Subject: robot cars for the schools' coding lessons

We lend teaching equipment to the county's secondary schools. Next spring we go to tender for a small two-wheeled robot car that pupils program through a BBC micro:bit card. We expect to take 500 a year. Price weighs most in the scoring: please aim at 90 euros a car, without card and cells.

The car must follow 19 mm black tape, measure the distance to a wall from 0.1 to 1 m ahead, and notice by touch a wall in front or behind. It also shows colours, beeps and obeys an infrared handset. It should reach 0.3 m/s on a level floor and climb a 10 degree ramp.

The card is 52 mm wide, 42 high and 1.6 thick, with 40 edge ways at 1.27 mm. Pupils push it in with up to 50 N. Our lessons fix its pins: 0 sound; 1 and 8 distance; 2 right drive; 5 left drive; 11 start key and handset; 12 front touch; 13 to 15 line; 16 colours; 19 and 20 rear touch.

Power is 9 V nominal, 7 to 12 V, from a 5.5 x 2.1 mm plug or our six-cell AA holder (58 x 45 x 28 mm, 160 g full). Ordinary driving should take about 4 W, and one set of cells should last two 45-minute lessons. Blocked wheels or a shorted lead must not destroy anything.

Pupils add their own construction beams, with 4.8 mm holes at 8 mm pitch.

With its card in, each car goes into a box compartment 250 x 150 x 140 mm. With card and cells it should weigh no more than 600 g. It is used indoors.

Our technicians do the repairs with hand tools. We keep cars for years, so when a worn drive is no longer sold, a similar one from another maker should fit without a new chassis.

The designer's answer:

**Load cases**

- Ramp: 0.6 kg × 9.81 × sin 10° = 1.0 N, so each 30 mm radius wheel needs 1.0 × 0.030 / 2 = 0.015 N m.
- Card: 50 N straight down, perhaps at one end of the card.
- Bump: ½ × 0.6 kg × (0.35 m/s)² = 0.04 J.
- Blocked wheels: full motor current for as long as a pupil leaves it on.

**Design decisions**

1. **One pin for each wheel.** A plain gearmotor needs a bridge and at least two signals to run both ways, or a second controller. A continuous-rotation micro servo holds its own driver and takes speed and direction from one pulse. The chosen servo gives 0.13 N m stalled. I rate it at about a third of that, 0.045 N m, three times the ramp's need. At 110 rpm a 60 mm wheel gives π × 0.060 × 110 / 60 = 0.35 m/s. A 50 mm wheel would give 0.29 m/s and miss the target.

2. **Three points on the floor.** Four driven wheels would double the drives and scrub in every turn. Two wheels at the rear and a bought swivel caster 111 mm ahead steer by speed difference and don't rock. The card socket stands 16 mm ahead of the axle, so the push lands between the supports and can't tip the car. The wheels take 50 × 95 / 111 = 43 N of it. With the push at one end of the card and the car's weight added, one wheel sees about 33 N.

3. **Room for the cells under the deck.** The deck's top is 50 mm above the floor. The 28 mm holder fits under it, between the servos, and clears the floor by 20 mm. A strap through the cross slot and the round hole holds it. The caster is 36 mm high, so four 12 mm spacers make up the rest.

4. **A chassis without a large tool.** A moulded chassis of this size needs a tool that 500 cars a year at 90 euros won't repay. Flat acrylic needs separate motor brackets and holds no useful thread at 2 mm. I choose 2 mm aluminium 5052, laser-cut, with two flanges bent down for the drives. Nine M3 threads, four pitches deep, take the bricks and pillars without nuts.

5. **A drive that can be replaced by another make.** Each servo sits on a 3 mm PETG plate, bolted outside a flange. The flange's window is 40 × 17 mm and the servo's lugs are 32.4 × 12.5 mm. A servo with other lugs therefore needs a new flat plate, not a new deck.

6. **Touching the wall before the body does.** A bare roller switch at the nose covers only its roller's width and takes the blow itself. A full-width bumper needs guides. Two bent ABS feelers, each on one pivot, reach 34 mm past the deck.
   - A 35° ramp on each feeler presses the switch roller. Tripping it takes 0.5 N / cos 38° × 29.2 / 33.9 = 0.55 N at the elbow.
   - After 8.5° a block on the feeler meets the deck's edge. The switch lever is then at 16 of its 18°, so the deck takes the blow. I estimate 110 N, still to be tested.
   - The switch's spring returns the feeler. A heel on a spacer stops it 5.5° the other way.
   - At the tail two bare roller switches do, to save cost.

7. **Distance, line and colours.** An HC-SR04 ultrasonic module uses exactly the two distance pins. It looks out 97.5 mm above the floor, over the feelers, from a hot-bent acrylic bracket. The module is soldered to a junction board, and two brass pillars on the bracket carry that board and take the push of its plugs. Three reflective sensors 21 mm apart hang under the deck, 61 mm ahead of the axle. Addressable LEDs need only pin 16; three of the six sit on small boards on brick studs. They run on 5 V and commonly ask a signal of 0.7 × 5 = 3.5 V, more than the card's 3.3 V, so a 5 V buffer on the main board passes it on.

8. **Power with both wheels blocked.** The 5 V side needs 1.1 A for stalled servos, 0.36 for lamps, 0.07 for sound and ranging and 0.2 for the 3.3 V side: 1.73 A. A linear regulator would burn (12 − 5) × 1.73 = 12 W. A switching converter with a 47 µH, 3 A coil peaks at about 2.3 A. A 1.5 A resettable fuse stands ahead of every 5 V pin.

9. **Places for beams and leads.** The main board has two rows of eleven 4.8 mm holes at 8 mm pitch. It stands on 25 mm posts, and most leads run in the space below it. Those of the servos, tail switches and line sensor go down through the cross slot. Those of the front switches use a notch in the nose, and those of the tail lamp pass round the deck's sides. No lead crosses a joint. Two nylon pillars at the tail carry nothing.

**Making, at 500 cars a year**

- Deck: laser, tap, bend, anodise. The bends need relief slots.
- Servo plates and sensor bracket: laser; the bracket is also bent hot, at 3 mm inside radius.
- Posts and pivot bushes: turned brass, nickel-plated.
- Feelers: one small two-plate mould. They are symmetrical about mid-height, so one shape serves both sides.
- Four kinds of circuit board: etched, placed and soldered.
- Bought: servos, wheels, caster, switches, bricks, pillars, ultrasonic module, connectors, leads and screws.

**Assembly**

1. Fit the stop spacers and posts. Screw each servo to its plate, and bolt the plates on from outside.
2. Fit the switches, then each feeler with its bush and screw. Set each front switch to click with a 0.3 mm gauge at the buffer.
3. Fit the caster, swinging its fork aside for the last screw, then pillars, bricks and line sensor.
4. Fit the bracket with its pillars, then slide in the ultrasonic module with its junction board.
5. Bring the leads up through the slot, and fit the main board with two screws on a diagonal.
6. Plug the lamp boards, push them onto their studs, and connect the other leads. Fit the wheels last.

To change a drive, take off its wheel, unplug its lead and undo four screws with their nuts.

**Check against the brief**

- Price: not costed; parts and labour have to be priced against the 90 euros before the tender. Price decides the sheet deck, the bought drives and the single mould.
- Tape: to be tested. The sensors are 14.4 mm above the floor, near the end of their 15 mm range.
- Distance, 0.1 to 1 m: within the module's range; to be tested.
- Wall by touch: met by geometry on cells, and on an adapter with the angled lead. A straight plug in the rear jack may reach a wall behind before the switches do, so I supply a short lead with an angled plug with each car; it stays on the adapter. The pressed switches reach 26 mm behind the jack's mouth, and I allow the plug 20 mm. With the feelers on their stops the body is still 26 mm from the wall.
- Sound: not shown. Straight on pin 0 the buzzer would draw 3.3 V / 42 Ω = 79 mA, too much for the card, so it needs a transistor. Colours: met on paper, as the buffer reads 2 V and more as high and gives nearly 5 V, where the lamps ask 3.5 V; to be tested. Handset: to be tested, as the receiver looks rearward and the card stands 83 mm behind it.
- Speed: 0.35 m/s unloaded; 0.3 m/s under load to be tested.
- Ramp: torque met, 0.015 against 0.045 N m; grip to be tested.
- Card push: pushed in the middle, the board sees about 65 MPa with half its width counted as lost to holes, and FR4 bears about 345. A push at one end, the board's sag and the servo's plastic output bearing under 33 N are to be tested.
- Pins: met. Pins 5 and 11 are also the card's buttons, and 19 and 20 its I2C pins, so button A and the board's I2C sockets aren't free in the car. Button B is the start key and shares its pin with the receiver.
- Supply, 7 to 12 V: both connectors are there and the converter bears 12 V. At 7 V the fuses and the input diode leave the LM2576 less than the 7 V it needs at least for 5 V out, so full load at 7 V is missed. The car needs a converter with less drop, to be chosen once the other drops are worked out.
- Consumption and two lessons: 4 W / 9 V × 1.5 h = 0.67 Ah; to be tested.
- Shorts: the fuse guards the 5 V pins, the 3.3 V regulator's own limit guards the others, and a 330 Ω resistor behind the lamp buffer holds its shorted output to 5 V / 330 Ω = 15 mA, where it bears 25; to be tested. Missed at the cell holder's own lead, which nothing in the car guards. A short there can burn a pupil, so it needs a fuse right at the holder, rated for full load at 7 V; its drop leaves the converter less. Its type and rating have to be worked out, and the buyer has to agree to the change to the holder. Blocked wheels: missed. The converter bears the current, but 1.1 A doesn't trip the 1.5 A fuse, so only the program or the slide switch keeps the stalled motors from heating. How long they last is to be tested. Each servo needs its own resettable fuse, which carries the ramp's current and trips below 0.55 A before the motor is harmed; its rating, and the speed it costs, are to be tested.
- Beams: met, by the main board's 4.8 mm holes at 8 mm pitch.
- Compartment: met, 227 × 131 × 121 mm with feelers fully forward and card in, against 250 × 150 × 140.
- Mass: estimated at 375 + 170 = 545 g against 600; to be weighed.
- Repair: met, as drives, switches and boards come off by screws, nuts and plugs. Another make of drive: met for micro servos that pass the window and reach at most 18 mm behind the plate, where a lead runs; one with another spline also needs another wheel.

These weak spots stay open:

- A 20 mm chair leg on the centre line meets the bracket before either feeler. Whether the acrylic bears that blow has to be worked out.
- At rest the feelers end about 3.5 mm short of the wheels' outer faces. The buyer has to say whether feeling walls is enough.
- The tail switches take reversing blows themselves. The deck's tail needs a buffer for that.
- The servos have no encoder, brake or seal, though indoors they need no seal, and they carry the wheels overhung.

The model that follows doesn't have the holder's fuse, the two servo fuses, the buzzer's transistor, the tail buffer, the angled lead or the converter with less drop yet. I hold back its release for all of them.

design.py (build123d, millimetres) builds the pieces and their assembly, and ends with product, the parts list, where each made piece names the folder of its shop programs. Its other words: bodies: what moves as one, the first standing still; joins: how the copies of a body hold; joints: a tree, each at 0 in the pose drawn; holds_by: the pair that keeps a setting, or hand, or load; stops: copies that meet at the end of a range; followers: pushed along until they touch; rolls: how it runs on the floor; cables: drawn only; order: each copy with the way it comes from, and how far; show: about six seconds of the product at work; along: threaded on before the wire is fixed; yearly: how many are made in a year; spec: the ratings, loads, sizes and flows of such a product; drives: what moves each axis; tools: tool points with their payload. Part 1 of 2:

FILE: design.py
"""Two-wheeled micro:bit robot car. x = 0 on the wheel axle, the nose toward -x, the left side toward -y."""
import math
from functools import cache

from build123d import *


# ---------------------------------------------------------------- standard sizes
M3, M3_CORE, M3_CLEAR, M2_CLEAR, M2_WIDE = 3, 2.5, 3.4, 2.2, 2.4
PAN_HEAD = {2: (4, 1.6), 3: (5.6, 2.4)}  # ISO 7045: across, high
TAPPING_HEAD = {2: (3.8, 1.6)}  # pan head screws that cut their own thread
COLLAR_HEAD = (3.6, 1.6, 5, 0.5)  # M2 washer-head screw: across, high, its collar across and thick
NUT = {2: (4, 1.6), 3: (5.5, 2.4)}  # ISO 4032: across flats, high
LOCK_NUT_H, LOCK_COLLAR_D = 4, 5.2  # ISO 10511 M3
SUNK_HEAD = 6  # ISO 7046 M3
WASHER = {2: (5, 2.2, 0.3), 3: (7, 3.2, 0.5)}  # ISO 7089: outside, bore, thick
BEAM_PITCH, BEAM_HOLE = 8, 4.8  # construction beams and bricks
PITCH, PIN, CONTACT = 2.54, 0.64, 0.62  # 0.1 inch pin headers and the contacts that grip them
XH_PITCH = 2.5  # JST XH
PCB_T, SEAM = 1.6, 0.2
UP = (Align.CENTER, Align.CENTER, Align.MIN)
DOWN = (Align.CENTER, Align.CENTER, Align.MAX)
SIDES = (-1, 1)  # left, right

# ---------------------------------------------------------------- deck
DECK_Z, DECK_T, BEND_R = 50, 2, 2
UNDER_Z = DECK_Z - DECK_T
DECK_NOSE, DECK_TAIL, NOSE_HALF, TAIL_HALF, DECK_CORNER = -135, 41, 57, 47, 1
FLANGE_Y, FLANGE_L, FLANGE_H, FLANGE_CORNER = 50, 59, 30, 2
RELIEF_W, RELIEF_Y = 2, 45
WINDOW_L, WINDOW_H, WINDOW_Z = 40, 17, 31.5
ROUND_WAY_D = 21
SLOT_X, SLOT_W, SLOT_L = -31, 9.5, 32
NOSE_WAY_W, NOSE_WAY_L = 6, 4.5  # the nose switches' leads go round the edge in this notch, out of an obstacle's reach
SPARE_D, EDGE_Y, EDGE_PITCH = 3, 52, 9.6
SPARE_HOLES = [(-120, 41), (-119.5, 9), (-111, 17), (-98, 0), (-87.5, 42), (-85, 12), (-85, 23), (-80.5, 42.5), (-80.5, 47.5),
               (-64.5, 12), (-64.5, 23), (-44.5, 9), (-39, 42), (23, 16), (24.5, 8), (37, 6), (37, 16)]
TIE_HOLE, TIE_D = (27, 40.5), 4
# The holder of six AA cells, 45 x 58 x 28, seats under the deck between the servos, behind the cross slot; no lead crosses that room.
# A 10 mm hook-and-loop strap goes round it, through the cross slot and the round way
CELLS_L = 45
CELLS_X = SLOT_X + SLOT_W / 2 + CELLS_L / 2

# ---------------------------------------------------------------- drives
WHEEL_R, WHEEL_W, WHEEL_Y, WHEEL_TURN = 30, 8, 61, -57
AXLE_Z = WHEEL_R
SERVO_X = -5.5  # middle of the case, from its output
SERVO_L, SERVO_W, SERVO_BACK, SERVO_TOP = 23.2, 12.5, 17.7, 4.3  # FS90R micro servo, from the face of its lugs
LUG_L, LUG_T, LUG_PITCH = 32.4, 2.5, 27.6
TURRET_D, TURRET_TOP, SPLINE_TOP = 11.6, 8.3, 11.5
SERVO_SEAMS = (-4.5, -14)
SPLINE_D, SPLINE_ROOT, SPLINE_TEETH, SPLINE_PILOT, PILOT_DEPTH = 4.8, 4.4, 21, 1.6, 4.5  # micro servo spline
PLATE_L, PLATE_H, PLATE_T, PLATE_Z, PLATE_CORNER, SERVO_PLAY, SERVO_CORNER = 62, 34, 3, 33, 4, 0.3, 0.8
BOLT_PITCH_X, BOLT_PITCH_Z = 48, 10  # the lug holes of a standard servo
RIM_R, RIM_BORE_R, RIM_DRAFT = 25, 23.2, 2
RIB_R, RIB_W = 27, 2.4  # keeps the tyre on
WHEEL_PARTING, WHEEL_FACE = 1, 2.5
HUB_D, HUB_BLEND, BOSS_D, BOSS_END = 18, 0.8, 8, -2
SPOKES, SPOKE_T, SPOKE_ROOT, SPOKE_TIP, SPOKE_EDGE = 5, 2.4, 5.7, 4.8, 0.3
SPOKE_SLOT_W, SPOKE_SLOT_FROM, SPOKE_SLOT_TO = 2.2, 11.3, 22.5
HUB_HOLE_D, HUB_HOLE_PITCH = 3, 12.7
TREADS, TREAD_W, TREAD_DEPTH, TREAD_L = 180, 0.45, 0.35, 6.6
TYRE_W, TYRE_EDGE, TYRE_STEP = 7.7, 0.4, 0.1

# ---------------------------------------------------------------- caster
CASTER_X, CASTER_Z, CASTER_TURN = -111, 36, -85
CASTER_PLATE, CASTER_HOLES, CASTER_T = (31, 36), (23, 28), 1
TRAIL, CASTER_R, CASTER_W, CASTER_AXLE_D = 10, 12.7, 13, 4
FORK_W, FORK_T, CROWN_R, CROWN_TOP, CROWN_H, KINGPIN_D = 17.6, 1.2, 12.3, -3.6, 4, 5
SPACER_AF = 5
CASTER_SPOTS = [(CASTER_X + i * CASTER_HOLES[0] / 2, s * CASTER_HOLES[1] / 2) for i in SIDES for s in SIDES]

# ---------------------------------------------------------------- posts, pillars and bricks
POST_D, POST_H, POST_EDGE = 5, 25, 0.2
TAP_DEPTH, DRILL_DEPTH = 7, 9
POST_TOP = DECK_Z + POST_H
PILLAR_AF, STUD_L = 6, 6
REAR_PILLAR, LINE_PILLAR, NOSE_POST = (30, 9), (-44.5, 23), (-124.5, 8)
BRICK_L, BRICK_W, BRICK_H, BRICK_WALL, BRICK_ROOF = 15.8, 7.8, 9.6, 1.2, 1.2
STUD_D, STUD_BORE, STUD_H = 4.85, 3.2, 1.8
BRICK_PIN_D, BRICK_PIN_BORE = 3.2, 1.4
BRICK_SCREW = 4  # its cross hole, from the studded face
BRICK_BOSS = 6.8
SIDE_BRICK_X = -57.5
NOSE_BRICK_X = SIDE_BRICK_X - 7 * EDGE_PITCH
TAIL_BRICK_X = DECK_TAIL - BRICK_SCREW

# ---------------------------------------------------------------- bump switches and feelers
SWITCH_L, SWITCH_T, SWITCH_FOOT, SWITCH_TOP, SWITCH_PITCH = 20, 6.4, -2.9, 6.8, 9.5  # subminiature switch, from its holes
SWITCH_HOLE, SWITCH_SEAM = 2.3, 1.7  # plain holes for M2 screws with nuts
TERMINAL_PITCH, SLEEVE_L = 8, 9
RESISTOR_D, RESISTOR_L, RESISTOR_Z = 1.8, 6, 0.9  # the tail switches' pull-ups, in their sleeves
LEVER_HINGE, LEVER_L, LEVER_W, LEVER_T, LEVER_RISE = (-7.8, 7.3), 16.5, 4, 0.3, 17
ROLLER_AT, ROLLER_D, ROLLER_W, ROLLER_PIN = (6.5, 14.9), 4.8, 3.2, 1.4
PLUNGER_X, PLUNGER_W = -2, 2
SWITCH_INSET, TAIL_SWITCH_Y, NOSE_SWITCH_Y = 3.5, 30.5, 41.5
NOSE_SWITCH_X, TAIL_SWITCH_X, SWITCH_Z = DECK_NOSE + SWITCH_INSET, DECK_TAIL - SWITCH_INSET, UNDER_Z - SWITCH_T / 2
BEAM_W, BEAM_H, BEAM_BORE, BEAM_SINK_D, BEAM_SINK = 7.4, 7.8, 4.9, 6.1, 0.8
LONG_LEG, SHORT_LEG, ELBOW = 6, 2, 53  # pitches, pitches, degrees
CROSS_W, DIMPLE_W, DIMPLE_R, BEAM_WEB, DRAFT = 1.85, 5.2, 3.6, 1.2, 0.6
PIVOT, FEELER_Z, FEELER_SWEEP, PIVOT_SCREW_Z = (-131.5, 8), 43.6, 45, 35
JOURNAL_D, BUSH_FOOT_D, BUSH_BORE = 4.7, 5.8, 3.2
BUSH_FOOT_H = FEELER_Z - BEAM_H / 2 + BEAM_SINK - PIVOT_SCREW_Z
BUSH_H = UNDER_Z - PIVOT_SCREW_Z
# Outward its heel stops on a spacer under the nose post; the gap outlasts the tolerances, so the stop never holds the switch pressed.
HEEL_L, HEEL_H, HEEL_GAP, STOP_D, STOP_H = 6, 6.4, 0.5, 5, 8
STOP_ARM = NOSE_POST[0] - PIVOT[0]
HEEL_W = 2 * (STOP_ARM * math.sin(math.radians(FEELER_SWEEP)) - HEEL_GAP) - STOP_D
FEELER_FREE = FEELER_SWEEP - math.degrees(math.asin((HEEL_W + STOP_D) / 2 / STOP_ARM))
# A ramp on the feeler's back pushes the roller the way it travels, at a pressure angle of 38 degrees; 0.55 N at the elbow trips the switch.
RAMP, RAMP_OVER = 35, 1  # its slope, and how far it runs on past the roller
# The contacts have changed over by 14 degrees of the lever, and at 18 it lies on its case. At 16 a buffer on the feeler meets the deck's edge
# and takes the blow, about 110 N at full speed; the switch is left 0.55 of travel either way.
LEVER_PRESSED, LEVER_TRAVEL = 16, 18
BUFFER_ARM, BUFFER_L, BUFFER_W, BUFFER_CORE, BUFFER_CORNER = 21, 5, 4, 1.8, 0.5
BUFFER_H = 2 * (DECK_Z - FEELER_Z)


def nose_roller(pressed):
    """The roller's axis, ahead of the feeler's pivot and aside of it, with the lever pressed by that angle."""
    roller = Vector(LEVER_HINGE) + (Vector(ROLLER_AT) - Vector(LEVER_HINGE)).rotate(Axis.Z, -pressed)
    return Vector(PIVOT[0] - NOSE_SWITCH_X + roller.Y, NOSE_SWITCH_Y - roller.X - PIVOT[1])


RAMP_OFFSET, ROLLER_IN = nose_roller(0).rotate(Axis.Z, -FEELER_SWEEP - RAMP).Y, nose_roller(LEVER_PRESSED)
FEELER_TRAVEL = math.degrees(math.atan2(ROLLER_IN.Y, ROLLER_IN.X) - math.asin(RAMP_OFFSET / ROLLER_IN.length)) - FEELER_SWEEP - RAMP

# ---------------------------------------------------------------- ultrasonic head
BRACKET_T, BRACKET_HALF, BRACKET_FRONT, BRACKET_BACK = 3, 24.5, -12, 4  # from the nose posts
BRACKET_R = 3  # the least radius of a hot bend
BRACKET_HOLE_D, BRACKET_HOLE_Y, BRACKET_HOLE_Z, BRACKET_CORNER = 4, 18.5, 9.5, 2
BRACKET_Z = POST_TOP + WASHER[M3][2]  # a washer on each post spreads the load on the acrylic
CAN_D, CAN_L, CAN_PITCH, CAN_Z, CAN_PLAY = 16, 12, 26, 22, 0.6  # HC-SR04; height above the bracket's underside
SONAR_L, SONAR_H, SONAR_T, SONAR_X, SONAR_PINS = 45, 20, 1.2, -124.5, 4  # pins 4 behind its board
SONAR_ROWS = {7.8: (18, 16, 11.5, 9.5, 5, 1, -1, -7.5, -17, -19), 4.8: (20, 17.5, 10, -7.5, -10), 0.5: (7.5, -7.5, -12), -7: (19, 16.5, 14)}  # its small parts
JUNCTION_L, JUNCTION_W, JUNCTION_X = 26, 40, -109.5
JUNCTION_HOLE_X = 1.5
# The junction board is screwed to a tongue of the bracket, on two pillars; it takes the plugs' push and keeps the cans in their holes
JUNCTION_SCREW, TONGUE_END, TONGUE_W = (-115.5, 4), 12.5, 15
JUNCTION_PILLAR_AF, JUNCTION_PILLAR_H, JUNCTION_TAP = 4, 4, 3
JUNCTION_Z = BRACKET_Z + BRACKET_T + JUNCTION_PILLAR_H
NOTCH_Y, NOTCH_W, NOTCH_L = 9, 3.4, 6.5  # open ways for the switch leads
JUNCTION_AT = {"switch socket": (-7.8, 16.4), "bumper header": (9.5, -15.8), "receiver header": (9.5, -7.8),
               "receiver": (10.5, 1), "ribbon socket": (9.3, 13), "sonar": (SONAR_X + SONAR_PINS - JUNCTION_X, 0)}

# ---------------------------------------------------------------- lamp and line sensor boards
LAMP_W, LAMP_FROM, LAMP_TO, LAMP_EAR_R, LAMP_LED_Y, LAMP_HEADER_X = 16, 4, 20, 3.7, 12.7, 2.5 * PITCH
# A lamp board's hole touches its stud on three lines only, as a brick does: the hollow stud gives, and about 25 N put the board on or off.
GRIP_D, GRIP_CORNER = STUD_D - 0.1, 2.1
LINE_L, LINE_W, LINE_X = 29, 56, -55.5
LINE_Z = UNDER_Z - POST_H - PCB_T
LINE_EYE_X, LINE_EYE_PITCH, LINE_SPARE = -5.5, 21, (-9, 12)
EYE_CLIP_HOLE, EYE_CLIP_PITCH, EYE_PEG_HOLE, EYE_PEG = 2.5, 3.8, 1, (-4.65, -2.45)  # TCRT5000: two clips, and a peg against fitting it reversed
LINE_AT = {"trimmer": (4.4, -24.5), "socket": (10.6, 10)}

# ---------------------------------------------------------------- expansion board, from its middle
BOARD_L, BOARD_W, BOARD_X, BOARD_ROW_Y, BOARD_HOLES = 104, 79, -31, 36, 13
BOARD_POST_X = (BOARD_HOLES - 1) * BEAM_PITCH / 2
BOARD_TOP = POST_TOP + PCB_T
CLIP_PADS, CLIP_PAD_X, CLIP_PAD_Y, CLIP_HOLE = 5, -16, 28, 4.6
BANK_X, BANK_Y = -16, {"V2": -14.2, "V1": 18.6}
BANK_PINS = {"V2": ["", "P20", "P19", "P16", "P15", "", "P14", "P13", "P12", "P11", "P10"],
             "V1": ["P0", "P1", "P2", "P3", "P4", "", "P5", "P6", "P7", "P8", "P9"]}  # from the rear
BOARD_AT = {"barrel jack": (55, -26.6), "power switch": (32.4, -28), "card socket": (14.7, 0), "battery socket": (48.8, -15.7),
            "coil": (45.3, 4.5), "capacitor": (31.8, 4), "buzzer": (44.7, 16.7), "phone jack": (52, 26.7), "trimmer": (-40, 22),
            "green socket": (-2.3, -27.8), "blue socket": (-3.6, -21), "yellow socket": (-18.2, -27.8), "SPI socket": (-35.9, -27.8),
            "serial header": (3.4, 18.6), "V1 select": (-2.5, 4.3), "V2 select": (-2.5, 4.3 - PITCH), "lamp buffer": (-20, -5)}
LINKS = {"speaker": (31.3, 30.5), "RGB": (-30, 3), "SCL": (-27.7, -22.2), "SDA": (-27.7, -22.2 + PITCH), "LED": (-13.5, 3), "trimmer": (-40, 30.5)}
SET_LINKS = ["speaker", "RGB", "SCL", "SDA"]  # the LED's and the trimmer's links stay open in the robot
JACK_TAGS, JACK_SLOT = [(-13.4, 0, 90), (-7.4, 0, 90), (-10.4, 4.7, 0)], (3, 1)  # DC-005: pin, sleeve and break contact, from its mouth
KNOB_L, KNOB_TRAVEL = 3.6, 3.2  # off toward the nose
HEADER_H, PIN_H, PIN_TAIL, PIN_HOLE, PLUG_H, SERIAL_PLUG_H = 2.5, 6, 3, 1, 14, 8.5
XH_W, XH_H, XH_OFFSET, XH_FLOOR, XH_PLUG_W, XH_PLUG_TOP = 5.75, 7, -0.5, 1.5, 4.1, 9.8
CARD_SOCKET, CARD_SLOT = (9.4, 57, 9.6), (1.8, 52.2, 7)  # takes the micro:bit's edge, 52 x 1.6
WIRE_D = 1.2


def both(*spots):
    """Each spot and its twin across the centre line."""
    return sorted({(x, s * y) for x, y in spots for s in SIDES})


BOARD_POSTS = both(*[(BOARD_X + i * BOARD_POST_X, BOARD_ROW_Y) for i in SIDES])
SWITCH_SPOTS = both(*[(x, y + i * SWITCH_PITCH / 2) for x, y in ((NOSE_SWITCH_X, NOSE_SWITCH_Y), (TAIL_SWITCH_X, TAIL_SWITCH_Y)) for i in SIDES])
BOLT_SPOTS = [(SERVO_X + i * BOLT_PITCH_X / 2, PLATE_Z + k * BOLT_PITCH_Z / 2) for i in SIDES for k in SIDES]
LUG_SPOTS = [(SERVO_X + i * LUG_PITCH / 2, 0) for i in SIDES]
POST_SPOTS = both(NOSE_POST) + BOARD_POSTS
EYE_SPOTS = [(LINE_EYE_X, k * LINE_EYE_PITCH) for k in (-1, 0, 1)]
# Bricks and nylon pillars screw straight into the deck: its four threads bear 1900 N, more than a brick or a nylon stud does.
DECK_TAPPED = both(REAR_PILLAR, LINE_PILLAR, (NOSE_BRICK_X, EDGE_Y), (SIDE_BRICK_X, EDGE_Y), (TAIL_BRICK_X, 0))
DECK_HOLES = {SPARE_D: both(*SPARE_HOLES, *[(SIDE_BRICK_X + k * EDGE_PITCH, EDGE_Y) for k in range(-6, 2) if k]),
              TIE_D: both(TIE_HOLE), M2_WIDE: SWITCH_SPOTS, M3_CLEAR: CASTER_SPOTS + POST_SPOTS + both(PIVOT)}


# ================================================================ made pieces
def deck_top():
    """The deck's flat middle, as far as the start of the two bends."""
    front, rear, bend = SERVO_X - FLANGE_L / 2, SERVO_X + FLANGE_L / 2, FLANGE_Y - DECK_T - BEND_R
    half = [(DECK_TAIL, TAIL_HALF), (rear + RELIEF_W, TAIL_HALF), (rear + RELIEF_W, RELIEF_Y), (rear, RELIEF_Y), (rear, bend),
            (front, bend), (front, RELIEF_Y), (front - RELIEF_W, RELIEF_Y), (front - RELIEF_W, NOSE_HALF), (DECK_NOSE, NOSE_HALF),
            (DECK_NOSE, NOSE_WAY_W / 2), (DECK_NOSE + NOSE_WAY_L, NOSE_WAY_W / 2)]
    with BuildSketch() as top:
        Polygon(*half, *[(x, -y) for x, y in reversed(half)], align=None)
        fillet([v for v in top.vertices() if abs(v.Y) > bend + 0.5 or abs(v.Y) < NOSE_WAY_W], DECK_CORNER)
        with Locations(*both((front - RELIEF_W / 2, RELIEF_Y), (rear + RELIEF_W / 2, RELIEF_Y))):
            Circle(RELIEF_W / 2, mode=Mode.SUBTRACT)
        Circle(ROUND_WAY_D / 2, mode=Mode.SUBTRACT)
        with Locations((SLOT_X, 0)):
            RectangleRounded(SLOT_W, SLOT_L, DECK_CORNER, mode=Mode.SUBTRACT)
        for d, spots in DECK_HOLES.items():
            with Locations(*spots):
                Circle(d / 2, mode=Mode.SUBTRACT)
    return top.sketch


def deck_flange():
    """A flange below its bend, in x and the height under the deck's top."""
    with BuildSketch() as flange:
        with Locations((SERVO_X, -FLANGE_H)):
            Rectangle(FLANGE_L, FLANGE_H - DECK_T - BEND_R, align=(Align.CENTER, Align.MIN))
        fillet(flange.vertices().group_by(Axis.Y)[0], FLANGE_CORNER)
        with Locations((SERVO_X, WINDOW_Z - DECK_Z)):
            RectangleRounded(WINDOW_L, WINDOW_H, DECK_CORNER, mode=Mode.SUBTRACT)
        with Locations(*[(x, z - DECK_Z) for x, z in BOLT_SPOTS]):
            Circle(M3_CLEAR / 2, mode=Mode.SUBTRACT)
    return flange.sketch


def make_deck():
    top, flange, outer = deck_top(), deck_flange(), BEND_R + DECK_T
    with BuildPart() as deck:
        extrude(top, DECK_T, dir=(0, 0, -1))
        for s in SIDES:
            with BuildSketch(Plane.YZ.offset(SERVO_X)):
                with Locations((s * (FLANGE_Y - outer), -outer)):
                    Circle(outer)
                    Circle(BEND_R, mode=Mode.SUBTRACT)
                    Rectangle(outer, outer, align=(Align.MIN if s > 0 else Align.MAX, Align.MIN), mode=Mode.INTERSECT)
            extrude(amount=FLANGE_L / 2, both=True)
            extrude(Plane.XZ.offset(-s * FLANGE_Y) * flange, DECK_T, dir=(0, -s, 0))
        with Locations(*DECK_TAPPED):
            Hole(M3 / 2, DECK_T)
    return deck.part


def make_servo_plate():
    """Adapts the flange to a micro servo; the origin lies on the servo's output. The lug screws lie in slots that open into the window."""
    with BuildPart() as plate:
        with BuildSketch():
            with Locations((SERVO_X, PLATE_Z - AXLE_Z)):
                RectangleRounded(PLATE_L, PLATE_H, PLATE_CORNER)
            with Locations((SERVO_X, 0)):
                RectangleRounded(SERVO_L + SERVO_PLAY, SERVO_W + SERVO_PLAY, SERVO_CORNER, mode=Mode.SUBTRACT)
                SlotCenterToCenter(LUG_PITCH, M2_CLEAR, mode=Mode.SUBTRACT)
        extrude(amount=PLATE_T)
        with Locations(*[(x, z - AXLE_Z) for x, z in BOLT_SPOTS]):
            Hole(M3_CLEAR / 2)
    return plate.part


def bracket_foot():
    front = BRACKET_FRONT + BRACKET_T + BRACKET_R
    with BuildSketch() as foot:
        with Locations((front, 0)):
            Rectangle(BRACKET_BACK - front, 2 * BRACKET_HALF, align=(Align.MIN, Align.CENTER))
        chamfer(foot.vertices().group_by(Axis.X)[-1], BRACKET_CORNER)
        Rectangle(TONGUE_END, TONGUE_W, align=(Align.MIN, Align.CENTER))
        fillet([v for v in foot.vertices() if abs(v.Y) < TONGUE_W], DECK_CORNER)
        with Locations(*both((0, NOSE_POST[1]))):
            Circle(M3_CLEAR / 2, mode=Mode.SUBTRACT)
        with Locations(*both((JUNCTION_SCREW[0] - NOSE_POST[0], JUNCTION_SCREW[1]))):
            Circle(M2_WIDE / 2, mode=Mode.SUBTRACT)
    return foot.sketch


def bracket_face():
    """The upright with a lobe round each can, in y and the height above the foot's underside."""
    start, lobe = BRACKET_T + BRACKET_R, BRACKET_HALF - CAN_PITCH / 2
    with BuildSketch() as face:
        with Locations((0, start)):
            Rectangle(2 * BRACKET_HALF, CAN_Z - start, align=(Align.CENTER, Align.MIN))
        with Locations(*[(s * CAN_PITCH / 2, CAN_Z) for s in SIDES]):
            Circle(lobe)
        with Locations((0, CAN_Z)):
            Circle(CAN_PITCH / 2 - lobe, mode=Mode.SUBTRACT)
        with Locations(*[(s * CAN_PITCH / 2, CAN_Z) for s in SIDES]):
            Circle((CAN_D + CAN_PLAY) / 2, mode=Mode.SUBTRACT)
        with Locations(*[(s * BRACKET_HOLE_Y, BRACKET_HOLE_Z) for s in SIDES]):
            Circle(BRACKET_HOLE_D / 2, mode=Mode.SUBTRACT)
    return face.sketch


def make_sensor_bracket():
    foot, face, outer = bracket_foot(), bracket_face(), BRACKET_T + BRACKET_R
    with BuildPart() as bracket:
        extrude(foot, BRACKET_T, dir=(0, 0, 1))
        with BuildSketch(Plane.XZ):
            with Locations((BRACKET_FRONT + outer, outer)):
                Circle(outer)
                Circle(BRACKET_R, mode=Mode.SUBTRACT)
                Rectangle(outer, outer, align=Align.MAX, mode=Mode.INTERSECT)
        extrude(amount=BRACKET_HALF, both=True)
        extrude(Plane.YZ.offset(BRACKET_FRONT) * face, BRACKET_T, dir=(1, 0, 0))
    return bracket.part


def make_post():
    with BuildPart() as post:
        Cylinder(POST_D / 2, POST_H, align=UP)
        chamfer(post.edges().filter_by(GeomType.CIRCLE), POST_EDGE)
        with Locations(Plane.XY.offset(POST_H), Plane.YX):
            Hole(M3 / 2, TAP_DEPTH)
            Hole(M3_CORE / 2, DRILL_DEPTH)
    return post.part


def make_pivot_bush():
    with BuildPart() as bush:
        Cylinder(BUSH_FOOT_D / 2, BUSH_FOOT_H, align=UP)
        Cylinder(JOURNAL_D / 2, BUSH_H, align=UP)
        rims = bush.edges().filter_by(GeomType.CIRCLE).sort_by(Axis.Z)
        chamfer([rims[0], rims[-1]], POST_EDGE)
        Hole(BUSH_BORE / 2)
    return bush.part


def feeler_ramp():
    """The ramp under the roller, and its core."""
    touch = nose_roller(0).rotate(Axis.Z, -FEELER_SWEEP) + Vector(0, -ROLLER_D / 2).rotate(Axis.Z, RAMP)
    peak, root = touch + Vector(RAMP_OVER + DECK_CORNER, 0).rotate(Axis.Z, RAMP), BEAM_SINK_D / 2
    run = (peak.Y - root) / math.tan(math.radians(RAMP))
    with BuildSketch() as ramp:
        Polygon((peak.X - run, root), (peak.X + run / 2, root), peak, align=None)
        fillet(ramp.vertices().sort_by(Axis.Y)[-1], DECK_CORNER)
    return ramp.sketch, Pos(peak.X - DECK_CORNER / 2, BEAM_W / 2 + BEAM_WEB)


def feeler_buffer():
    """The block that lies flat on the deck's edge at the end of the travel, its core, and the gusset that carries it."""
    stopped = FEELER_SWEEP + FEELER_TRAVEL
    corner = Rot(Z=-stopped) * Pos(PIVOT[0] - DECK_NOSE, BUFFER_ARM)
    peak, root, slope = corner.position, BEAM_SINK_D / 2, math.tan(math.radians(stopped))
    with BuildSketch() as gusset:
        Polygon((peak.X - (peak.Y - root) * slope, root), (peak.X + (peak.Y - root) / slope, root), peak, align=None)
        fillet(gusset.vertices().sort_by(Axis.Y)[-1], BUFFER_CORNER)
    middle = corner * Pos(BUFFER_W / 2, -BUFFER_L / 2)
    with BuildSketch() as block:
        with Locations(middle):
            RectangleRounded(BUFFER_W, BUFFER_L, BUFFER_CORNER)
    return block.sketch, middle, gusset.sketch


def make_feeler():
    """A bent construction beam; the origin is its pivot, and it is turned over for the right side."""
    elbow = Location((LONG_LEG * BEAM_PITCH, 0), ELBOW)
    holes = [Pos(k * BEAM_PITCH) for k in range(LONG_LEG + 1)] + [elbow * Pos(k * BEAM_PITCH) for k in range(1, SHORT_LEG)]
    between = [Pos((k + 0.5) * BEAM_PITCH) for k in range(LONG_LEG)] + [elbow * Pos((k + 0.5) * BEAM_PITCH) for k in range(SHORT_LEG - 1)]
    (ramp, ramp_core), (buffer, buffer_core, gusset) = feeler_ramp(), feeler_buffer()
    with BuildPart() as feeler:
        for place, length, width, high in ((Pos(), LONG_LEG * BEAM_PITCH, BEAM_W, BEAM_H), (elbow, SHORT_LEG * BEAM_PITCH, BEAM_W, BEAM_H), (Pos(-HEEL_L), HEEL_L, HEEL_W, HEEL_H)):
            with BuildSketch():
                with Locations(place * Pos(length / 2)):
                    SlotCenterToCenter(length, width)
            extrude(amount=high / 2, taper=DRAFT)
        for outline, high in ((ramp, HEEL_H), (gusset, BEAM_H), (buffer, BUFFER_H)):
            extrude(outline, high / 2, dir=(0, 0, 1), taper=DRAFT)
        with BuildSketch(Plane.XY.offset(BEAM_H / 2)):
            with Locations(*between):
                Rectangle(BEAM_PITCH - 2, DIMPLE_W)
            with Locations(*holes):
                Circle(DIMPLE_R, mode=Mode.SUBTRACT)
        extrude(amount=(BEAM_WEB - BEAM_H) / 2, taper=DRAFT, mode=Mode.SUBTRACT)
        with BuildSketch(Plane.XY.offset(BEAM_H / 2)):
            with Locations(*holes):
                Circle(BEAM_SINK_D / 2)
        extrude(amount=-BEAM_SINK, taper=2 * DRAFT, mode=Mode.SUBTRACT)
        with Locations(*holes):
            Cone(BEAM_BORE / 2, BEAM_BORE / 2 + BEAM_H / 2 * math.tan(math.radians(DRAFT)), BEAM_H / 2, align=UP, mode=Mode.SUBTRACT)
        with BuildSketch():
            with Locations((-HEEL_L, 0)):
                Circle(HEEL_W / 4)  # cores the heel out
            with Locations(elbow * Pos(SHORT_LEG * BEAM_PITCH)):
                Rectangle(BEAM_HOLE, CROSS_W)
                Rectangle(CROSS_W, BEAM_HOLE)
        extrude(amount=BEAM_H / 2, taper=-DRAFT, mode=Mode.SUBTRACT)
        with Locations(buffer_core, ramp_core):
            Cone(BUFFER_CORE / 2, BUFFER_CORE / 2 + BUFFER_H / 2 * math.tan(math.radians(DRAFT)), BUFFER_H / 2, align=UP, mode=Mode.SUBTRACT)
        mirror(about=Plane.XY)
    return feeler.part


def make_expansion_board():
    with BuildPart() as board:
        Box(BOARD_L, BOARD_W, PCB_T, align=UP)
        with GridLocations(BEAM_PITCH, 2 * BOARD_ROW_Y, BOARD_HOLES - 2, 2):
            Hole(BEAM_HOLE / 2)
        with GridLocations(2 * BOARD_POST_X, 2 * BOARD_ROW_Y, 2, 2):
            Hole(M3_CLEAR / 2)  # smaller than the rest of the row, so that the posts have a seat
        with Locations((CLIP_PAD_X, CLIP_PAD_Y)):
            with GridLocations(BEAM_PITCH, 0, CLIP_PADS, 1):
                Hole(CLIP_HOLE / 2)
        with BuildSketch():
            with Locations(*[Pos(*BOARD_AT["barrel jack"]) * Location((x, y), turn) for x, y, turn in JACK_TAGS]):
                SlotOverall(*JACK_SLOT)
        extrude(amount=PCB_T, mode=Mode.SUBTRACT)
    return board.part


def make_junction_board():
    with BuildPart() as board:
        Box(JUNCTION_L, JUNCTION_W, PCB_T, align=UP)
        with Locations((JUNCTION_HOLE_X, 0)):
            with GridLocations(0, BEAM_PITCH, 1, 5):
                Hole(BEAM_HOLE / 2)
        with Locations(*both((JUNCTION_SCREW[0] - JUNCTION_X, JUNCTION_SCREW[1]))):
            Hole(M2_WIDE / 2)
        with BuildSketch():
            with Locations(*both((-JUNCTION_L / 2, NOTCH_Y))):
                SlotOverall(2 * NOTCH_L, NOTCH_W)
        extrude(amount=PCB_T, mode=Mode.SUBTRACT)
    return board.part


def make_lamp_board():
    """The origin is the hole that grips a brick's stud."""
    with BuildPart() as board:
        with BuildSketch() as outline:
            with Locations((0, LAMP_FROM)):
                Rectangle(LAMP_W, LAMP_TO - LAMP_FROM, align=(Align.CENTER, Align.MIN))
            Rectangle(2 * LAMP_EAR_R, LAMP_FROM, align=(Align.CENTER, Align.MIN))
            Circle(LAMP_EAR_R)
            fillet([v for v in outline.vertices() if abs(v.Y - LAMP_FROM) < 0.1 and abs(v.X) < LAMP_W / 2], DECK_CORNER)
        extrude(amount=PCB_T)
        with BuildSketch() as grip:
            RegularPolygon(GRIP_D / 2, 3, major_radius=False, rotation=90, align=None)
            fillet(grip.vertices(), GRIP_CORNER)
        extrude(amount=PCB_T, mode=Mode.SUBTRACT)
        with Locations((0, LAMP_LED_Y)):
            with GridLocations(2 * LAMP_HEADER_X, PITCH, 2, 3):
                Hole(PIN_HOLE / 2)
    return board.part


def make_line_sensor_board():
    with BuildPart() as board:
        Box(LINE_L, LINE_W, PCB_T, align=UP)
        with Locations(*both((LINE_PILLAR[0] - LINE_X, LINE_PILLAR[1]), LINE_SPARE)):
            Hole(M3_CLEAR / 2)
        with Locations(*EYE_SPOTS):
            with GridLocations(0, EYE_CLIP_PITCH, 1, 2):
                Hole(EYE_CLIP_HOLE / 2)
            with Locations((EYE_PEG[0], -EYE_PEG[1])):
                Hole(EYE_PEG_HOLE / 2)
    return board.part


# ================================================================ bought pieces: fasteners
def cross_recess(d):
    with BuildPart() as recess:
        for turn in (0, 90):
            with BuildSketch(Plane.XZ.rotated((0, 0, turn))):
                Polygon((-0.15 * d, -0.5 * d), (0.15 * d, -0.5 * d), (0.5 * d, 0.1), (-0.5 * d, 0.1), align=None)
            extrude(amount=0.11 * d, both=True)
    return recess.part


@cache
def make_pan_screw(d, length):
    (across, high), recess = PAN_HEAD[d], cross_recess(d)
    with BuildPart() as screw:
        Cylinder(across / 2, high, align=UP)
        fillet(screw.edges().sort_by(Axis.Z)[-1], 0.55 * high)
        Cylinder(d / 2, length, align=DOWN)
        chamfer(screw.edges().sort_by(Axis.Z)[0], 0.12 * d)
        with Locations((0, 0, high)):
            add(recess, mode=Mode.SUBTRACT)
    return screw.part


@cache
def make_tapping_screw(d, length):
    (across, high), recess = TAPPING_HEAD[d], cross_recess(d)
    with BuildPart() as screw:
        Cylinder(across / 2, high, align=UP)
        fillet(screw.edges().sort_by(Axis.Z)[-1], 0.45 * high)
        Cylinder(d / 2, length, align=DOWN)
        with Locations((0, 0, high)):
            add(recess, mode=Mode.SUBTRACT)
        chamfer(screw.edges().sort_by(Axis.Z)[0], 0.3 * d)
    return screw.part


def make_switch_screw():
    (across, high, collar, thick), recess = COLLAR_HEAD, cross_recess(2)
    with BuildPart() as screw:
        Cylinder(across / 2, high, align=UP)
        fillet(screw.edges().sort_by(Axis.Z)[-1], 0.6 * high)
        Cylinder(collar / 2, thick, align=UP)
        Cylinder(1, DECK_T + SWITCH_T + NUT[2][1], align=DOWN)
        chamfer(screw.edges().sort_by(Axis.Z)[0], POST_EDGE)
        with Locations((0, 0, high)):
            add(recess, mode=Mode.SUBTRACT)
    return screw.part


def make_brick_screw():
    recess = cross_recess(M3)
    with BuildPart() as screw:
        Cylinder(M3 / 2, BRICK_W + DECK_T + 0.2, align=DOWN)
        Cone(M3 / 2, SUNK_HEAD / 2, (SUNK_HEAD - M3) / 2, align=DOWN)
        add(recess, mode=Mode.SUBTRACT)
    return screw.part


def hex_bar(flats, high):
    with BuildPart() as bar:
        with BuildSketch():
            RegularPolygon(flats / 2, 6, major_radius=False)
        extrude(amount=high)
        with BuildSketch(Plane.XZ):
            Polygon((0, 0), (flats / 2, 0), (0.6 * flats, 0.06 * flats), (0.6 * flats, high - 0.06 * flats), (flats / 2, high), (0, high), align=None)
        revolve(axis=Axis.Z, mode=Mode.INTERSECT)
    return bar.part


@cache
def make_nut(d):
    bar = hex_bar(*NUT[d])
    with BuildPart() as nut:
        add(bar)
        Hole(d / 2)
    return nut.part


def make_lock_nut():
    bar = hex_bar(*NUT[M3])
    with BuildPart() as nut:
        add(bar)
        Cylinder(LOCK_COLLAR_D / 2, LOCK_NUT_H, align=UP)
        fillet(nut.edges().sort_by(Axis.Z)[-1], 0.7)
        Hole(M3 / 2)
    return nut.part


def ring(outside, bore, high):
    with BuildPart() as tube:
        Cylinder(outside / 2, high, align=UP)
        Hole(bore / 2)
    return tube.part


def make_stop_spacer():
    return ring(STOP_D, BUSH_BORE, STOP_H)


@cache
def make_washer(d):
    return ring(*WASHER[d])


def stud_pillar(d, flats, high, tapped):
    bar = hex_bar(flats, high)
    with BuildPart() as pillar:
        add(bar)
        Cylinder(d / 2, STUD_L, align=DOWN)
        with Locations((0, 0, high)):
            Hole(d / 2, tapped)
    return pillar.part


def make_pillar():
    return stud_pillar(M3, PILLAR_AF, POST_H, TAP_DEPTH)


def make_junction_pillar():
    return stud_pillar(2, JUNCTION_PILLAR_AF, JUNCTION_PILLAR_H, JUNCTION_TAP)


def make_caster_spacer():
    bar = hex_bar(SPACER_AF, UNDER_Z - CASTER_Z)
    with BuildPart() as spacer:
        add(bar)
        Hole(M3 / 2)
    return spacer.part


# ================================================================ bought pieces: wheel, brick, servo, caster, switch
def spline_section():
    with BuildSketch() as teeth:
        step = 180 / SPLINE_TEETH
        Polygon(*[Vector((SPLINE_ROOT if k % 2 else SPLINE_D) / 2, 0).rotate(Axis.Z, k * step) for k in range(2 * SPLINE_TEETH)], align=None)
    return teeth.sketch


def make_wheel():
    """Five twin spokes; +z is the outer side."""
    spline, half, lean = spline_section(), WHEEL_W / 2, math.tan(math.radians(RIM_DRAFT))
    with BuildPart() as wheel:
        with BuildSketch(Plane.XY.offset(WHEEL_FACE)) as star:
            tip = (RIM_BORE_R + RIM_R) / 2
            with PolarLocations(0, SPOKES):
                Polygon((BOSS_D / 2, -SPOKE_ROOT / 2), (tip, -SPOKE_TIP / 2), (tip, SPOKE_TIP / 2), (BOSS_D / 2, SPOKE_ROOT / 2), align=None)
            Circle(HUB_D / 2)
            fillet([v for v in star.vertices() if math.hypot(v.X, v.Y) < RIM_BORE_R], HUB_BLEND)
            with PolarLocations((SPOKE_SLOT_FROM + SPOKE_SLOT_TO) / 2, SPOKES):
                SlotOverall(SPOKE_SLOT_TO - SPOKE_SLOT_FROM, SPOKE_SLOT_W, mode=Mode.SUBTRACT)
        extrude(amount=-SPOKE_T)
        chamfer(wheel.edges().group_by(Axis.Z)[-1], SPOKE_EDGE)
        with BuildSketch(Plane.XZ):
            Polygon((RIM_BORE_R, WHEEL_PARTING), (RIM_BORE_R + (half + WHEEL_PARTING) * lean, -half), (RIM_R, -half), (RIM_R, -RIB_W / 2), (RIB_R, -RIB_W / 2),
                    (RIB_R, RIB_W / 2), (RIM_R, RIB_W / 2), (RIM_R, half), (RIM_BORE_R + (half - WHEEL_PARTING) * lean, half), align=None)
        revolve(axis=Axis.Z)
        with Locations((0, 0, WHEEL_FACE)):
            Cylinder(BOSS_D / 2, WHEEL_FACE - BOSS_END, align=DOWN)
        fillet(wheel.edges().filter_by(GeomType.CIRCLE).filter_by(lambda e: e.radius == BOSS_D / 2).sort_by(Axis.Z)[-1], HUB_BLEND)
        extrude(Plane.XY.offset(BOSS_END) * spline, FLANGE_Y + SPLINE_TOP - WHEEL_Y - BOSS_END, dir=(0, 0, 1), mode=Mode.SUBTRACT)
        with Locations((0, 0, BOSS_END)):
            Cone(SPLINE_D / 2 + 0.2, SPLINE_D / 2 - 0.3, 0.5, align=UP, mode=Mode.SUBTRACT)
        Hole(M2_CLEAR / 2)
        with GridLocations(0, HUB_HOLE_PITCH, 1, 2):
            Hole(HUB_HOLE_D / 2)
    return wheel.part


def make_tyre():
    root, groove, step = WHEEL_R - TREAD_DEPTH, math.degrees(TREAD_W / WHEEL_R), 360 / TREADS
    with BuildPart() as tyre:
        with BuildSketch(Plane.XZ) as section:
            with Locations((RIM_R, 0)):
                Rectangle(root - TYRE_STEP - RIM_R, TYRE_W, align=(Align.MIN, Align.CENTER))
            chamfer(section.vertices().group_by(Axis.X)[-1], TYRE_EDGE)
            with Locations((RIM_R, 0)):
                Rectangle(RIB_R - RIM_R, RIB_W, align=(Align.MIN, Align.CENTER), mode=Mode.SUBTRACT)
        revolve(axis=Axis.Z)
        with BuildSketch():
            tooth = [(WHEEL_R, (groove - step) / 2), (WHEEL_R, (step - groove) / 2), (root, (step - groove) / 2), (root, (step + groove) / 2)]
            Polygon(*[Vector(r, 0).rotate(Axis.Z, k * step + turn) for k in range(TREADS) for r, turn in tooth], align=None)
            Circle((RIB_R + root) / 2, mode=Mode.SUBTRACT)
        extrude(amount=TREAD_L / 2, both=True)
    return tyre.part


def make_brick():
    """A 1 x 2 construction brick with a cross hole; it lies on its side, and the origin is the middle of its studded face."""
    with BuildPart() as brick:
        Box(BRICK_L, BRICK_W, BRICK_H, align=DOWN)
        with Locations((0, 0, -BRICK_ROOF)):
            Box(BRICK_L - 2 * BRICK_WALL, BRICK_W - 2 * BRICK_WALL, BRICK_H, align=DOWN, mode=Mode.SUBTRACT)
        with Locations((0, 0, -BRICK_SCREW)):
            Cylinder(BRICK_BOSS / 2, BRICK_W, rotation=(90, 0, 0))
        with Locations((0, 0, -BRICK_H)):
            Cylinder(BRICK_PIN_D / 2, BRICK_H - BRICK_SCREW, align=UP)
            Cylinder(BRICK_PIN_BORE / 2, STUD_H, align=UP, mode=Mode.SUBTRACT)
        with GridLocations(BEAM_PITCH, 0, 2, 1):
            Cylinder(STUD_D / 2, STUD_H, align=UP)
        chamfer(brick.edges().group_by(Axis.Z)[-1], POST_EDGE)
        with GridLocations(BEAM_PITCH, 0, 2, 1):
            Cylinder(STUD_BORE / 2, STUD_H, align=UP, mode=Mode.SUBTRACT)
        with Locations(*[Plane((0, s * BRICK_W / 2, -BRICK_SCREW), z_dir=(0, s, 0)) for s in SIDES]):
            CounterBoreHole(BEAM_HOLE / 2, BEAM_SINK_D / 2, BEAM_SINK)
    return brick.part


def make_servo_case():
    """The origin lies on the output axis, in the face of the lugs."""
    with BuildPart() as case:
        with BuildSketch(Plane.XY.offset(-SERVO_BACK)):
            with Locations((SERVO_X, 0)):
                RectangleRounded(SERVO_L, SERVO_W, 0.6)
        extrude(amount=SERVO_BACK + SERVO_TOP)
        chamfer(case.edges().group_by(Axis.Z)[-1] + case.edges().group_by(Axis.Z)[0], 0.4)
        with BuildSketch(*[Plane.XY.offset(z) for z in SERVO_SEAMS]):
            with Locations((SERVO_X, 0)):
                Rectangle(SERVO_L + 1, SERVO_W + 1)
                RectangleRounded(SERVO_L - SEAM, SERVO_W - SEAM, 0.5, mode=Mode.SUBTRACT)
        extrude(amount=SEAM, mode=Mode.SUBTRACT)
        with Locations((SERVO_X, 0)):
            Box(LUG_L, SERVO_W, LUG_T, align=DOWN)
        Cylinder(TURRET_D / 2, TURRET_TOP, align=UP)
        with Locations((-TURRET_D / 2, 0)):
            Cylinder(TURRET_D / 4, TURRET_TOP, align=UP)  # over the gear pin
        with Locations(*LUG_SPOTS):
            Hole(M2_CLEAR / 2)
        Cylinder(SPLINE_ROOT / 2 + 0.05, TURRET_TOP, align=UP, mode=Mode.SUBTRACT)
    return case.part


def make_servo_output():
    spline = spline_section()
    with BuildPart() as output:
        Cylinder(SPLINE_ROOT / 2 - 0.01, TURRET_TOP + 0.2, align=UP)
        extrude(Plane.XY.offset(SPLINE_TOP) * spline, SPLINE_TOP - TURRET_TOP - 0.2, dir=(0, 0, -1))
        with Locations((0, 0, SPLINE_TOP)):
            Hole(SPLINE_PILOT / 2, PILOT_DEPTH)
    return output.part


def make_caster_plate():
    """The plate with its upper race, the kingpin and the lower race; the origin is the middle of its top."""
    race = CROWN_TOP - FORK_T - 0.1
    with BuildPart() as plate:
        with BuildSketch():
            RectangleRounded(*CASTER_PLATE, 4)
        extrude(amount=-CASTER_T)
        with BuildSketch(Plane.XZ):
            Polygon((0, -CASTER_T), (0, race - 2.6), (3, race - 2.4), (4, race - 1.6), (6.2, race - 1.4), (6.8, race), (KINGPIN_D / 2, race), (KINGPIN_D / 2, CROWN_TOP),
                    (CROWN_R - 2.2, CROWN_TOP), (CROWN_R - 1, CROWN_TOP + 1), (CROWN_R - 1, -CASTER_T), align=None)
        revolve(axis=Axis.Z)
        with GridLocations(*CASTER_HOLES, 2, 2):
            Hole(M3_CLEAR / 2)
    return plate.part


def make_caster_fork():
    """The pressed fork with its riveted axle; it trails toward +x."""
    axle, skirt = CASTER_R - CASTER_Z, CROWN_TOP - CROWN_H
    with BuildPart() as fork:
        with Locations((0, 0, CROWN_TOP)):
            Cylinder(CROWN_R, CROWN_H, align=DOWN)
        fillet(fork.edges().sort_by(Axis.Z)[-1], FORK_T)
        with Locations((0, 0, CROWN_TOP - FORK_T)):
            Cylinder(CROWN_R - FORK_T, CROWN_H, align=DOWN, mode=Mode.SUBTRACT)
            Box(CROWN_R, FORK_W - 2 * FORK_T, CROWN_H, align=(Align.MIN, Align.CENTER, Align.MAX), mode=Mode.SUBTRACT)
        for s in SIDES:
            with BuildSketch(Plane.XZ.offset(s * (FORK_W - FORK_T) / 2)):
                with Locations((TRAIL, axle)):
                    Circle(4)
                Polygon((-8, CROWN_TOP - FORK_T), (-8, skirt - 1), (-1, skirt - 6), (TRAIL - 3.2, axle - 2.4), (TRAIL + 4, axle), (TRAIL, skirt), (8, CROWN_TOP - FORK_T), align=None)
            extrude(amount=FORK_T / 2, both=True)
        with BuildSketch(Plane.XY.offset(axle)):
            with Locations((TRAIL, 0)):
                end = FORK_W / 2
                Polygon((0, -end - 1.7), (2, -end - 1.3), (3.2, -end), (CASTER_AXLE_D / 2, -end), (CASTER_AXLE_D / 2, end), (3.2, end), (2, end + 1.3), (0, end + 1.7), align=None)
        revolve(axis=Axis((TRAIL, 0, axle), (0, 1, 0)))
        Hole(KINGPIN_D / 2 + 0.05, CROWN_H + FORK_T)
    return fork.part


def make_caster_wheel():
    with BuildPart() as wheel:
        Cylinder(CASTER_R, CASTER_W)
        fillet(wheel.edges().filter_by(GeomType.CIRCLE), 2.5)
        Cylinder(CASTER_AXLE_D, FORK_W - 2 * FORK_T - 0.4)
        Hole(CASTER_AXLE_D / 2 + 0.1)
    return wheel.part


def make_switch_case():
    """The origin lies between the two holes; the lever is at +y. Common and make contacts wear shrink sleeves."""
    # The sleeves are put on with the leads, and are drawn as part of the case
    with BuildPart() as case:
        with Locations((0, SWITCH_FOOT)):
            Box(SWITCH_L, SWITCH_TOP - SWITCH_FOOT, SWITCH_T, align=(Align.CENTER, Align.MIN, Align.CENTER))
        with BuildSketch(Plane.XY.offset(SWITCH_SEAM)):
            with Locations((0, (SWITCH_FOOT + SWITCH_TOP) / 2)):
                Rectangle(SWITCH_L + 1, SWITCH_TOP - SWITCH_FOOT + 1)
                Rectangle(SWITCH_L - SEAM, SWITCH_TOP - SWITCH_FOOT - SEAM, mode=Mode.SUBTRACT)
        extrude(amount=SEAM, mode=Mode.SUBTRACT)
        with Locations(LEVER_HINGE):
            Box(3, 2.4, SWITCH_T)
            Box(3, 3, LEVER_W + 0.2, mode=Mode.SUBTRACT)
            Hole(0.55)
        with Locations((PLUNGER_X, SWITCH_TOP)):
            Box(PLUNGER_W + 2, 8, ROLLER_W + 0.2, mode=Mode.SUBTRACT)
        with GridLocations(SWITCH_PITCH, 0, 2, 1):
            Hole(SWITCH_HOLE / 2)
        for x in (-TERMINAL_PITCH, 0):
            with BuildSketch(Plane.XZ.offset(-SWITCH_FOOT)):
                with Locations((x, 0)):
                    Ellipse(1.4, 2.4)
            with BuildSketch(Plane.XZ.offset(SLEEVE_L - SWITCH_FOOT)):
                with Locations((x, 0)):
                    Ellipse(1.2, 1.4)
            loft()
    return case.part


def make_switch_terminal():
    """The break contact's bare solder lug."""
    with BuildPart() as lug:
        with BuildSketch(Plane.YZ.offset(TERMINAL_PITCH)):
            with Locations((SWITCH_FOOT - 2.2, 0)):
                Rectangle(4.4, 3.2)
                Circle(0.8, mode=Mode.SUBTRACT)
        extrude(amount=0.2, both=True)
    return lug.part


def make_resistor():
    with BuildPart() as resistor:
        Cylinder(RESISTOR_D / 2, RESISTOR_L, align=UP)
    return resistor.part


def make_switch_lever():
    along = Location(LEVER_HINGE, LEVER_RISE)
    with BuildPart() as lever:
        with Locations(along):
            Box(LEVER_L, LEVER_T, LEVER_W, align=(Align.MIN, Align.CENTER, Align.CENTER))
            Cylinder(0.9, LEVER_W)
            Cylinder(0.5, SWITCH_T)
        for s in SIDES:
            with BuildSketch(Plane.XY.offset(s * (LEVER_W - LEVER_T) / 2)):
                with Locations(Location(ROLLER_AT, LEVER_RISE)):
                    Circle(1.4)
                    Rectangle(2.8, 3.1, align=(Align.CENTER, Align.MAX))
            extrude(amount=LEVER_T / 2, both=True)
        with Locations(ROLLER_AT):
            Cylinder(ROLLER_PIN / 2, LEVER_W + 0.8)
    return lever.part


def make_switch_roller():
    with BuildPart() as roller:
        with Locations(ROLLER_AT):
            Cylinder(ROLLER_D / 2, ROLLER_W)
            Hole(ROLLER_PIN / 2)
    return roller.part


def make_switch_plunger():
    with BuildPart() as plunger:
        with Locations(Location(LEVER_HINGE, LEVER_RISE) * Pos(PLUNGER_X - LEVER_HINGE[0], -LEVER_T / 2)):
            Box(PLUNGER_W, 3, ROLLER_W, align=(Align.CENTER, Align.MAX, Align.CENTER))
    return plunger.part


# ================================================================ bought pieces: sensors and what stands on the boards
# Their solder tails through the boards are left off, except on the lamp boards and behind the ultrasonic cans
def make_sonar_board():
    """The origin is the middle of its back; it looks along +z."""
    with BuildPart() as board:
        Box(SONAR_L, SONAR_H, SONAR_T, align=UP)
        with GridLocations(SONAR_L - 3.5, SONAR_H - 3.5, 2, 2):
            Hole(0.9)
        with GridLocations(CAN_PITCH, 10, 2, 2):
            Cone(0.3, 0.7, 1.5, align=DOWN)  # the cans' solder tails
    return board.part


def make_sonar_resistor():
    with BuildPart() as resistor:
        Box(1.25, 2, 0.6, align=DOWN)
    return resistor.part


def make_sonar_can():
    with BuildPart() as can:
        Cylinder(CAN_D / 2, CAN_L, align=UP)
        fillet(can.edges().sort_by(Axis.Z)[-1], 0.6)
        with Locations((0, 0, CAN_L)):
            Hole(CAN_D / 2 - 1.6, 0.8)
    return can.part


def make_sonar_chip():
    """SOIC-14"""
    with BuildPart() as chip:
        Box(8.7, 3.9, 1.6, align=DOWN)
        with GridLocations(PITCH / 2, 0, 7, 1):
            Box(0.4, 6, 0.7, align=DOWN)
    return chip.part


def make_sonar_header():
    """Four pins bent down from the module's lower edge to the junction board."""
    row, foot = PITCH / 2 - SONAR_H / 2, JUNCTION_Z + PCB_T - BRACKET_Z - CAN_Z
    with BuildPart() as header:
        with Locations((0, row)):
            Box(4 * PITCH, HEADER_H, HEADER_H, align=DOWN)
            with GridLocations(PITCH, 0, 4, 1):
                Box(PIN, PIN, SONAR_PINS + PIN / 2, align=DOWN)
        with Locations((0, foot, -SONAR_PINS)):
            with GridLocations(PITCH, 0, 4, 1):
                Box(PIN, row - foot, PIN, align=(Align.CENTER, Align.MIN, Align.CENTER))
            Box(4 * PITCH, 1, HEADER_H, align=(Align.CENTER, Align.MIN, Align.CENTER))
    return header.part


def make_infrared_receiver():
    """It stands on its legs and looks along +x."""
    with BuildPart() as receiver:
        with GridLocations(0, PITCH, 1, 3):
            Box(0.5, 0.7, 6, align=UP)
        with Locations((0, 0, 9)):
            Box(2.8, 6, 7)
        with Locations((1.2, 0, 9.6)):
            Sphere(2.2, rotation=(0, 90, 0), arc_size1=0)
    return receiver.part


def make_line_eye():
    """TCRT5000"""
    with BuildPart() as eye:
        Box(10.2, 5.8, 7, align=UP)
        chamfer(eye.edges().filter_by(Axis.Z).group_by(Axis.X)[-1], 1.6)
        with GridLocations(0, EYE_CLIP_PITCH, 1, 2):
            Cylinder(EYE_CLIP_HOLE / 2 - 0.25, 2 * PCB_T, align=DOWN)  # the clips' barbs are left off
        with Locations(EYE_PEG):
            Cylinder(EYE_PEG_HOLE / 2 - 0.1, 1, align=DOWN)
        with Locations((0, 0, 7)):
            with GridLocations(4.4, 0, 2, 1):
                Hole(1.8, 1.5)
        with Locations((0, 0, 5.5)):
            with GridLocations(4.4, 0, 2, 1):
                Sphere(1.4, arc_size1=0)
    return eye.part


def make_line_trimmer():
    with BuildPart() as trimmer:
        Box(6.6, 4.8, 7, align=UP)
        with Locations(Plane((0, -2.4, 3.6), x_dir=(1, 0, 1), z_dir=(0, -1, 0))):
            Hole(1.7, 0.3)
            Box(2.6, 0.6, 2, mode=Mode.SUBTRACT)
            Box(0.6, 2.6, 2, mode=Mode.SUBTRACT)
    return trimmer.part

@cache
def make_header(ways, tail=0):
    with BuildPart() as header:
        Box(ways * PITCH - 0.1, 1.6, HEADER_H, align=UP)
        with GridLocations(PITCH, 0, ways, 1):
            Box(PITCH - 0.6, PITCH - 0.1, HEADER_H, align=UP)
            with Locations((0, 0, -tail)):
                Box(PIN, PIN, tail + HEADER_H + PIN_H, align=UP)
    return header.part


def push_on_housing(ways, length, width, high):
    with BuildPart() as housing:
        Box(length, width, high, align=UP)
        with GridLocations(PITCH, 0, ways, 1):
            Box(CONTACT, CONTACT, PIN_H + 0.5, align=UP, mode=Mode.SUBTRACT)
        with Locations((0, 0, high)):
            with GridLocations(PITCH, 0, ways, 1):
                Box(1.7, 1.7, 1, align=DOWN, mode=Mode.SUBTRACT)
        with Locations((0, width / 2, high / 2)):
            with GridLocations(PITCH, 0, ways, 1):
                Box(1.4, 0.8, high / 4, mode=Mode.SUBTRACT)  # latch windows
    return housing.part


def make_lead_plug():
    return push_on_housing(3, 3 * PITCH, PITCH - 0.1, PLUG_H)


def make_serial_plug():
    return push_on_housing(4, 14, 4.6, SERIAL_PLUG_H)


def make_jumper():
    with BuildPart() as jumper:
        Box(2 * PITCH - 0.1, PITCH - 0.1, PIN_H, align=UP)
        with GridLocations(PITCH, 0, 2, 1):
            Box(CONTACT, CONTACT, PIN_H, align=UP, mode=Mode.SUBTRACT)
        with Locations((0, 0, PIN_H)):
            Box(3.8, 1.4, 1, align=DOWN, mode=Mode.SUBTRACT)
        with Locations((0, 0, PIN_H - 1.3)):
            with GridLocations(0, PITCH, 1, 2):
                Box(2 * PITCH, 0.8, 1.4, mode=Mode.SUBTRACT)  # finger grip
    return jumper.part


@cache
def make_xh_socket(ways):
    with BuildPart() as socket:
        with Locations((0, XH_OFFSET)):
            Box(ways * XH_PITCH + 2.4, XH_W, XH_H, align=UP)
        with Locations((0, XH_OFFSET, XH_FLOOR)):
            Box(ways * XH_PITCH + 0.7, XH_PLUG_W, XH_H, align=UP, mode=Mode.SUBTRACT)
        with Locations((0, XH_OFFSET - XH_W / 2, XH_H)):
            with GridLocations((ways - 1) * XH_PITCH, 0, 2, 1):
                Box(1, 2, 4, align=DOWN, mode=Mode.SUBTRACT)  # keyways
        with Locations((0, XH_OFFSET)):
            with GridLocations(XH_PITCH, XH_W, ways, 2):
                Box(1.2, 1, 0.5, align=UP, mode=Mode.SUBTRACT)  # gaps between its feet
        with GridLocations(XH_PITCH, 0, ways, 1):
            Box(PIN, PIN, PIN_H, align=UP)
    return socket.part


@cache
def make_xh_plug(ways):
    with BuildPart() as plug:
        with Locations((0, XH_OFFSET, XH_FLOOR)):
            Box(ways * XH_PITCH + 0.7, XH_PLUG_W, XH_PLUG_TOP - XH_FLOOR, align=UP)
        with Locations((0, XH_OFFSET, XH_PLUG_TOP)):
            Box(ways * XH_PITCH + 2.3, XH_W, 0.8, align=DOWN)
        with Locations((0, XH_OFFSET - XH_W / 2, XH_PLUG_TOP)):
            with GridLocations((ways - 1) * XH_PITCH, 0, 2, 1):
                Box(0.8, 1, 6.5, align=(Align.CENTER, Align.MIN, Align.MAX))  # keys
        with GridLocations(XH_PITCH, 0, ways, 1):
            Box(CONTACT, CONTACT, PIN_H + 0.5, align=UP, mode=Mode.SUBTRACT)
        with Locations((0, 0, XH_PLUG_TOP)):
            with GridLocations(XH_PITCH, 0, ways, 1):
                Box(1.7, 1.7, 1, align=DOWN, mode=Mode.SUBTRACT)
    return plug.part


def make_card_socket():
    with BuildPart() as socket:
        Box(*CARD_SOCKET, align=UP)
        with Locations((CARD_SOCKET[0] / 2, 0)):
            Box(3.2, CARD_SLOT[1], CARD_SOCKET[2], align=UP, mode=Mode.SUBTRACT)  # set back between its end blocks, over the solder tails
            with GridLocations(0, PITCH / 2, 1, 40):
                Box(2, 0.5, 0.4, align=(Align.MAX, Align.CENTER, Align.MIN))
        with Locations((0, 0, CARD_SOCKET[2])):
            Box(*CARD_SLOT, align=DOWN, mode=Mode.SUBTRACT)
            with GridLocations(0, CARD_SOCKET[1], 1, 2):
                Box(6, 3, 3, align=DOWN, mode=Mode.SUBTRACT)
            with Locations((-2.2, 0)):
                with GridLocations(0, PITCH / 2, 1, 40):
                    Box(1.2, 0.6, 1, align=DOWN, mode=Mode.SUBTRACT)  # contact windows
    return socket.part


def make_barrel_jack():
    """For a 5.5 x 2.1 plug; the origin lies under its mouth."""
    back = (Align.MAX, Align.CENTER, Align.MIN)
    with BuildPart() as jack:
        Box(3.4, 9, 11, align=back)
        Box(14.2, 9, 6.5, align=back)
        with Locations(Plane((0, 0, 6.5), z_dir=(1, 0, 0))):
            Cylinder(4, 13.6, align=DOWN)
            Hole(6.3 / 2, 10)
        with Locations(Plane((-1.5, 0, 6.5), z_dir=(1, 0, 0))):
            Cylinder(1, 9, align=DOWN)
    return jack.part
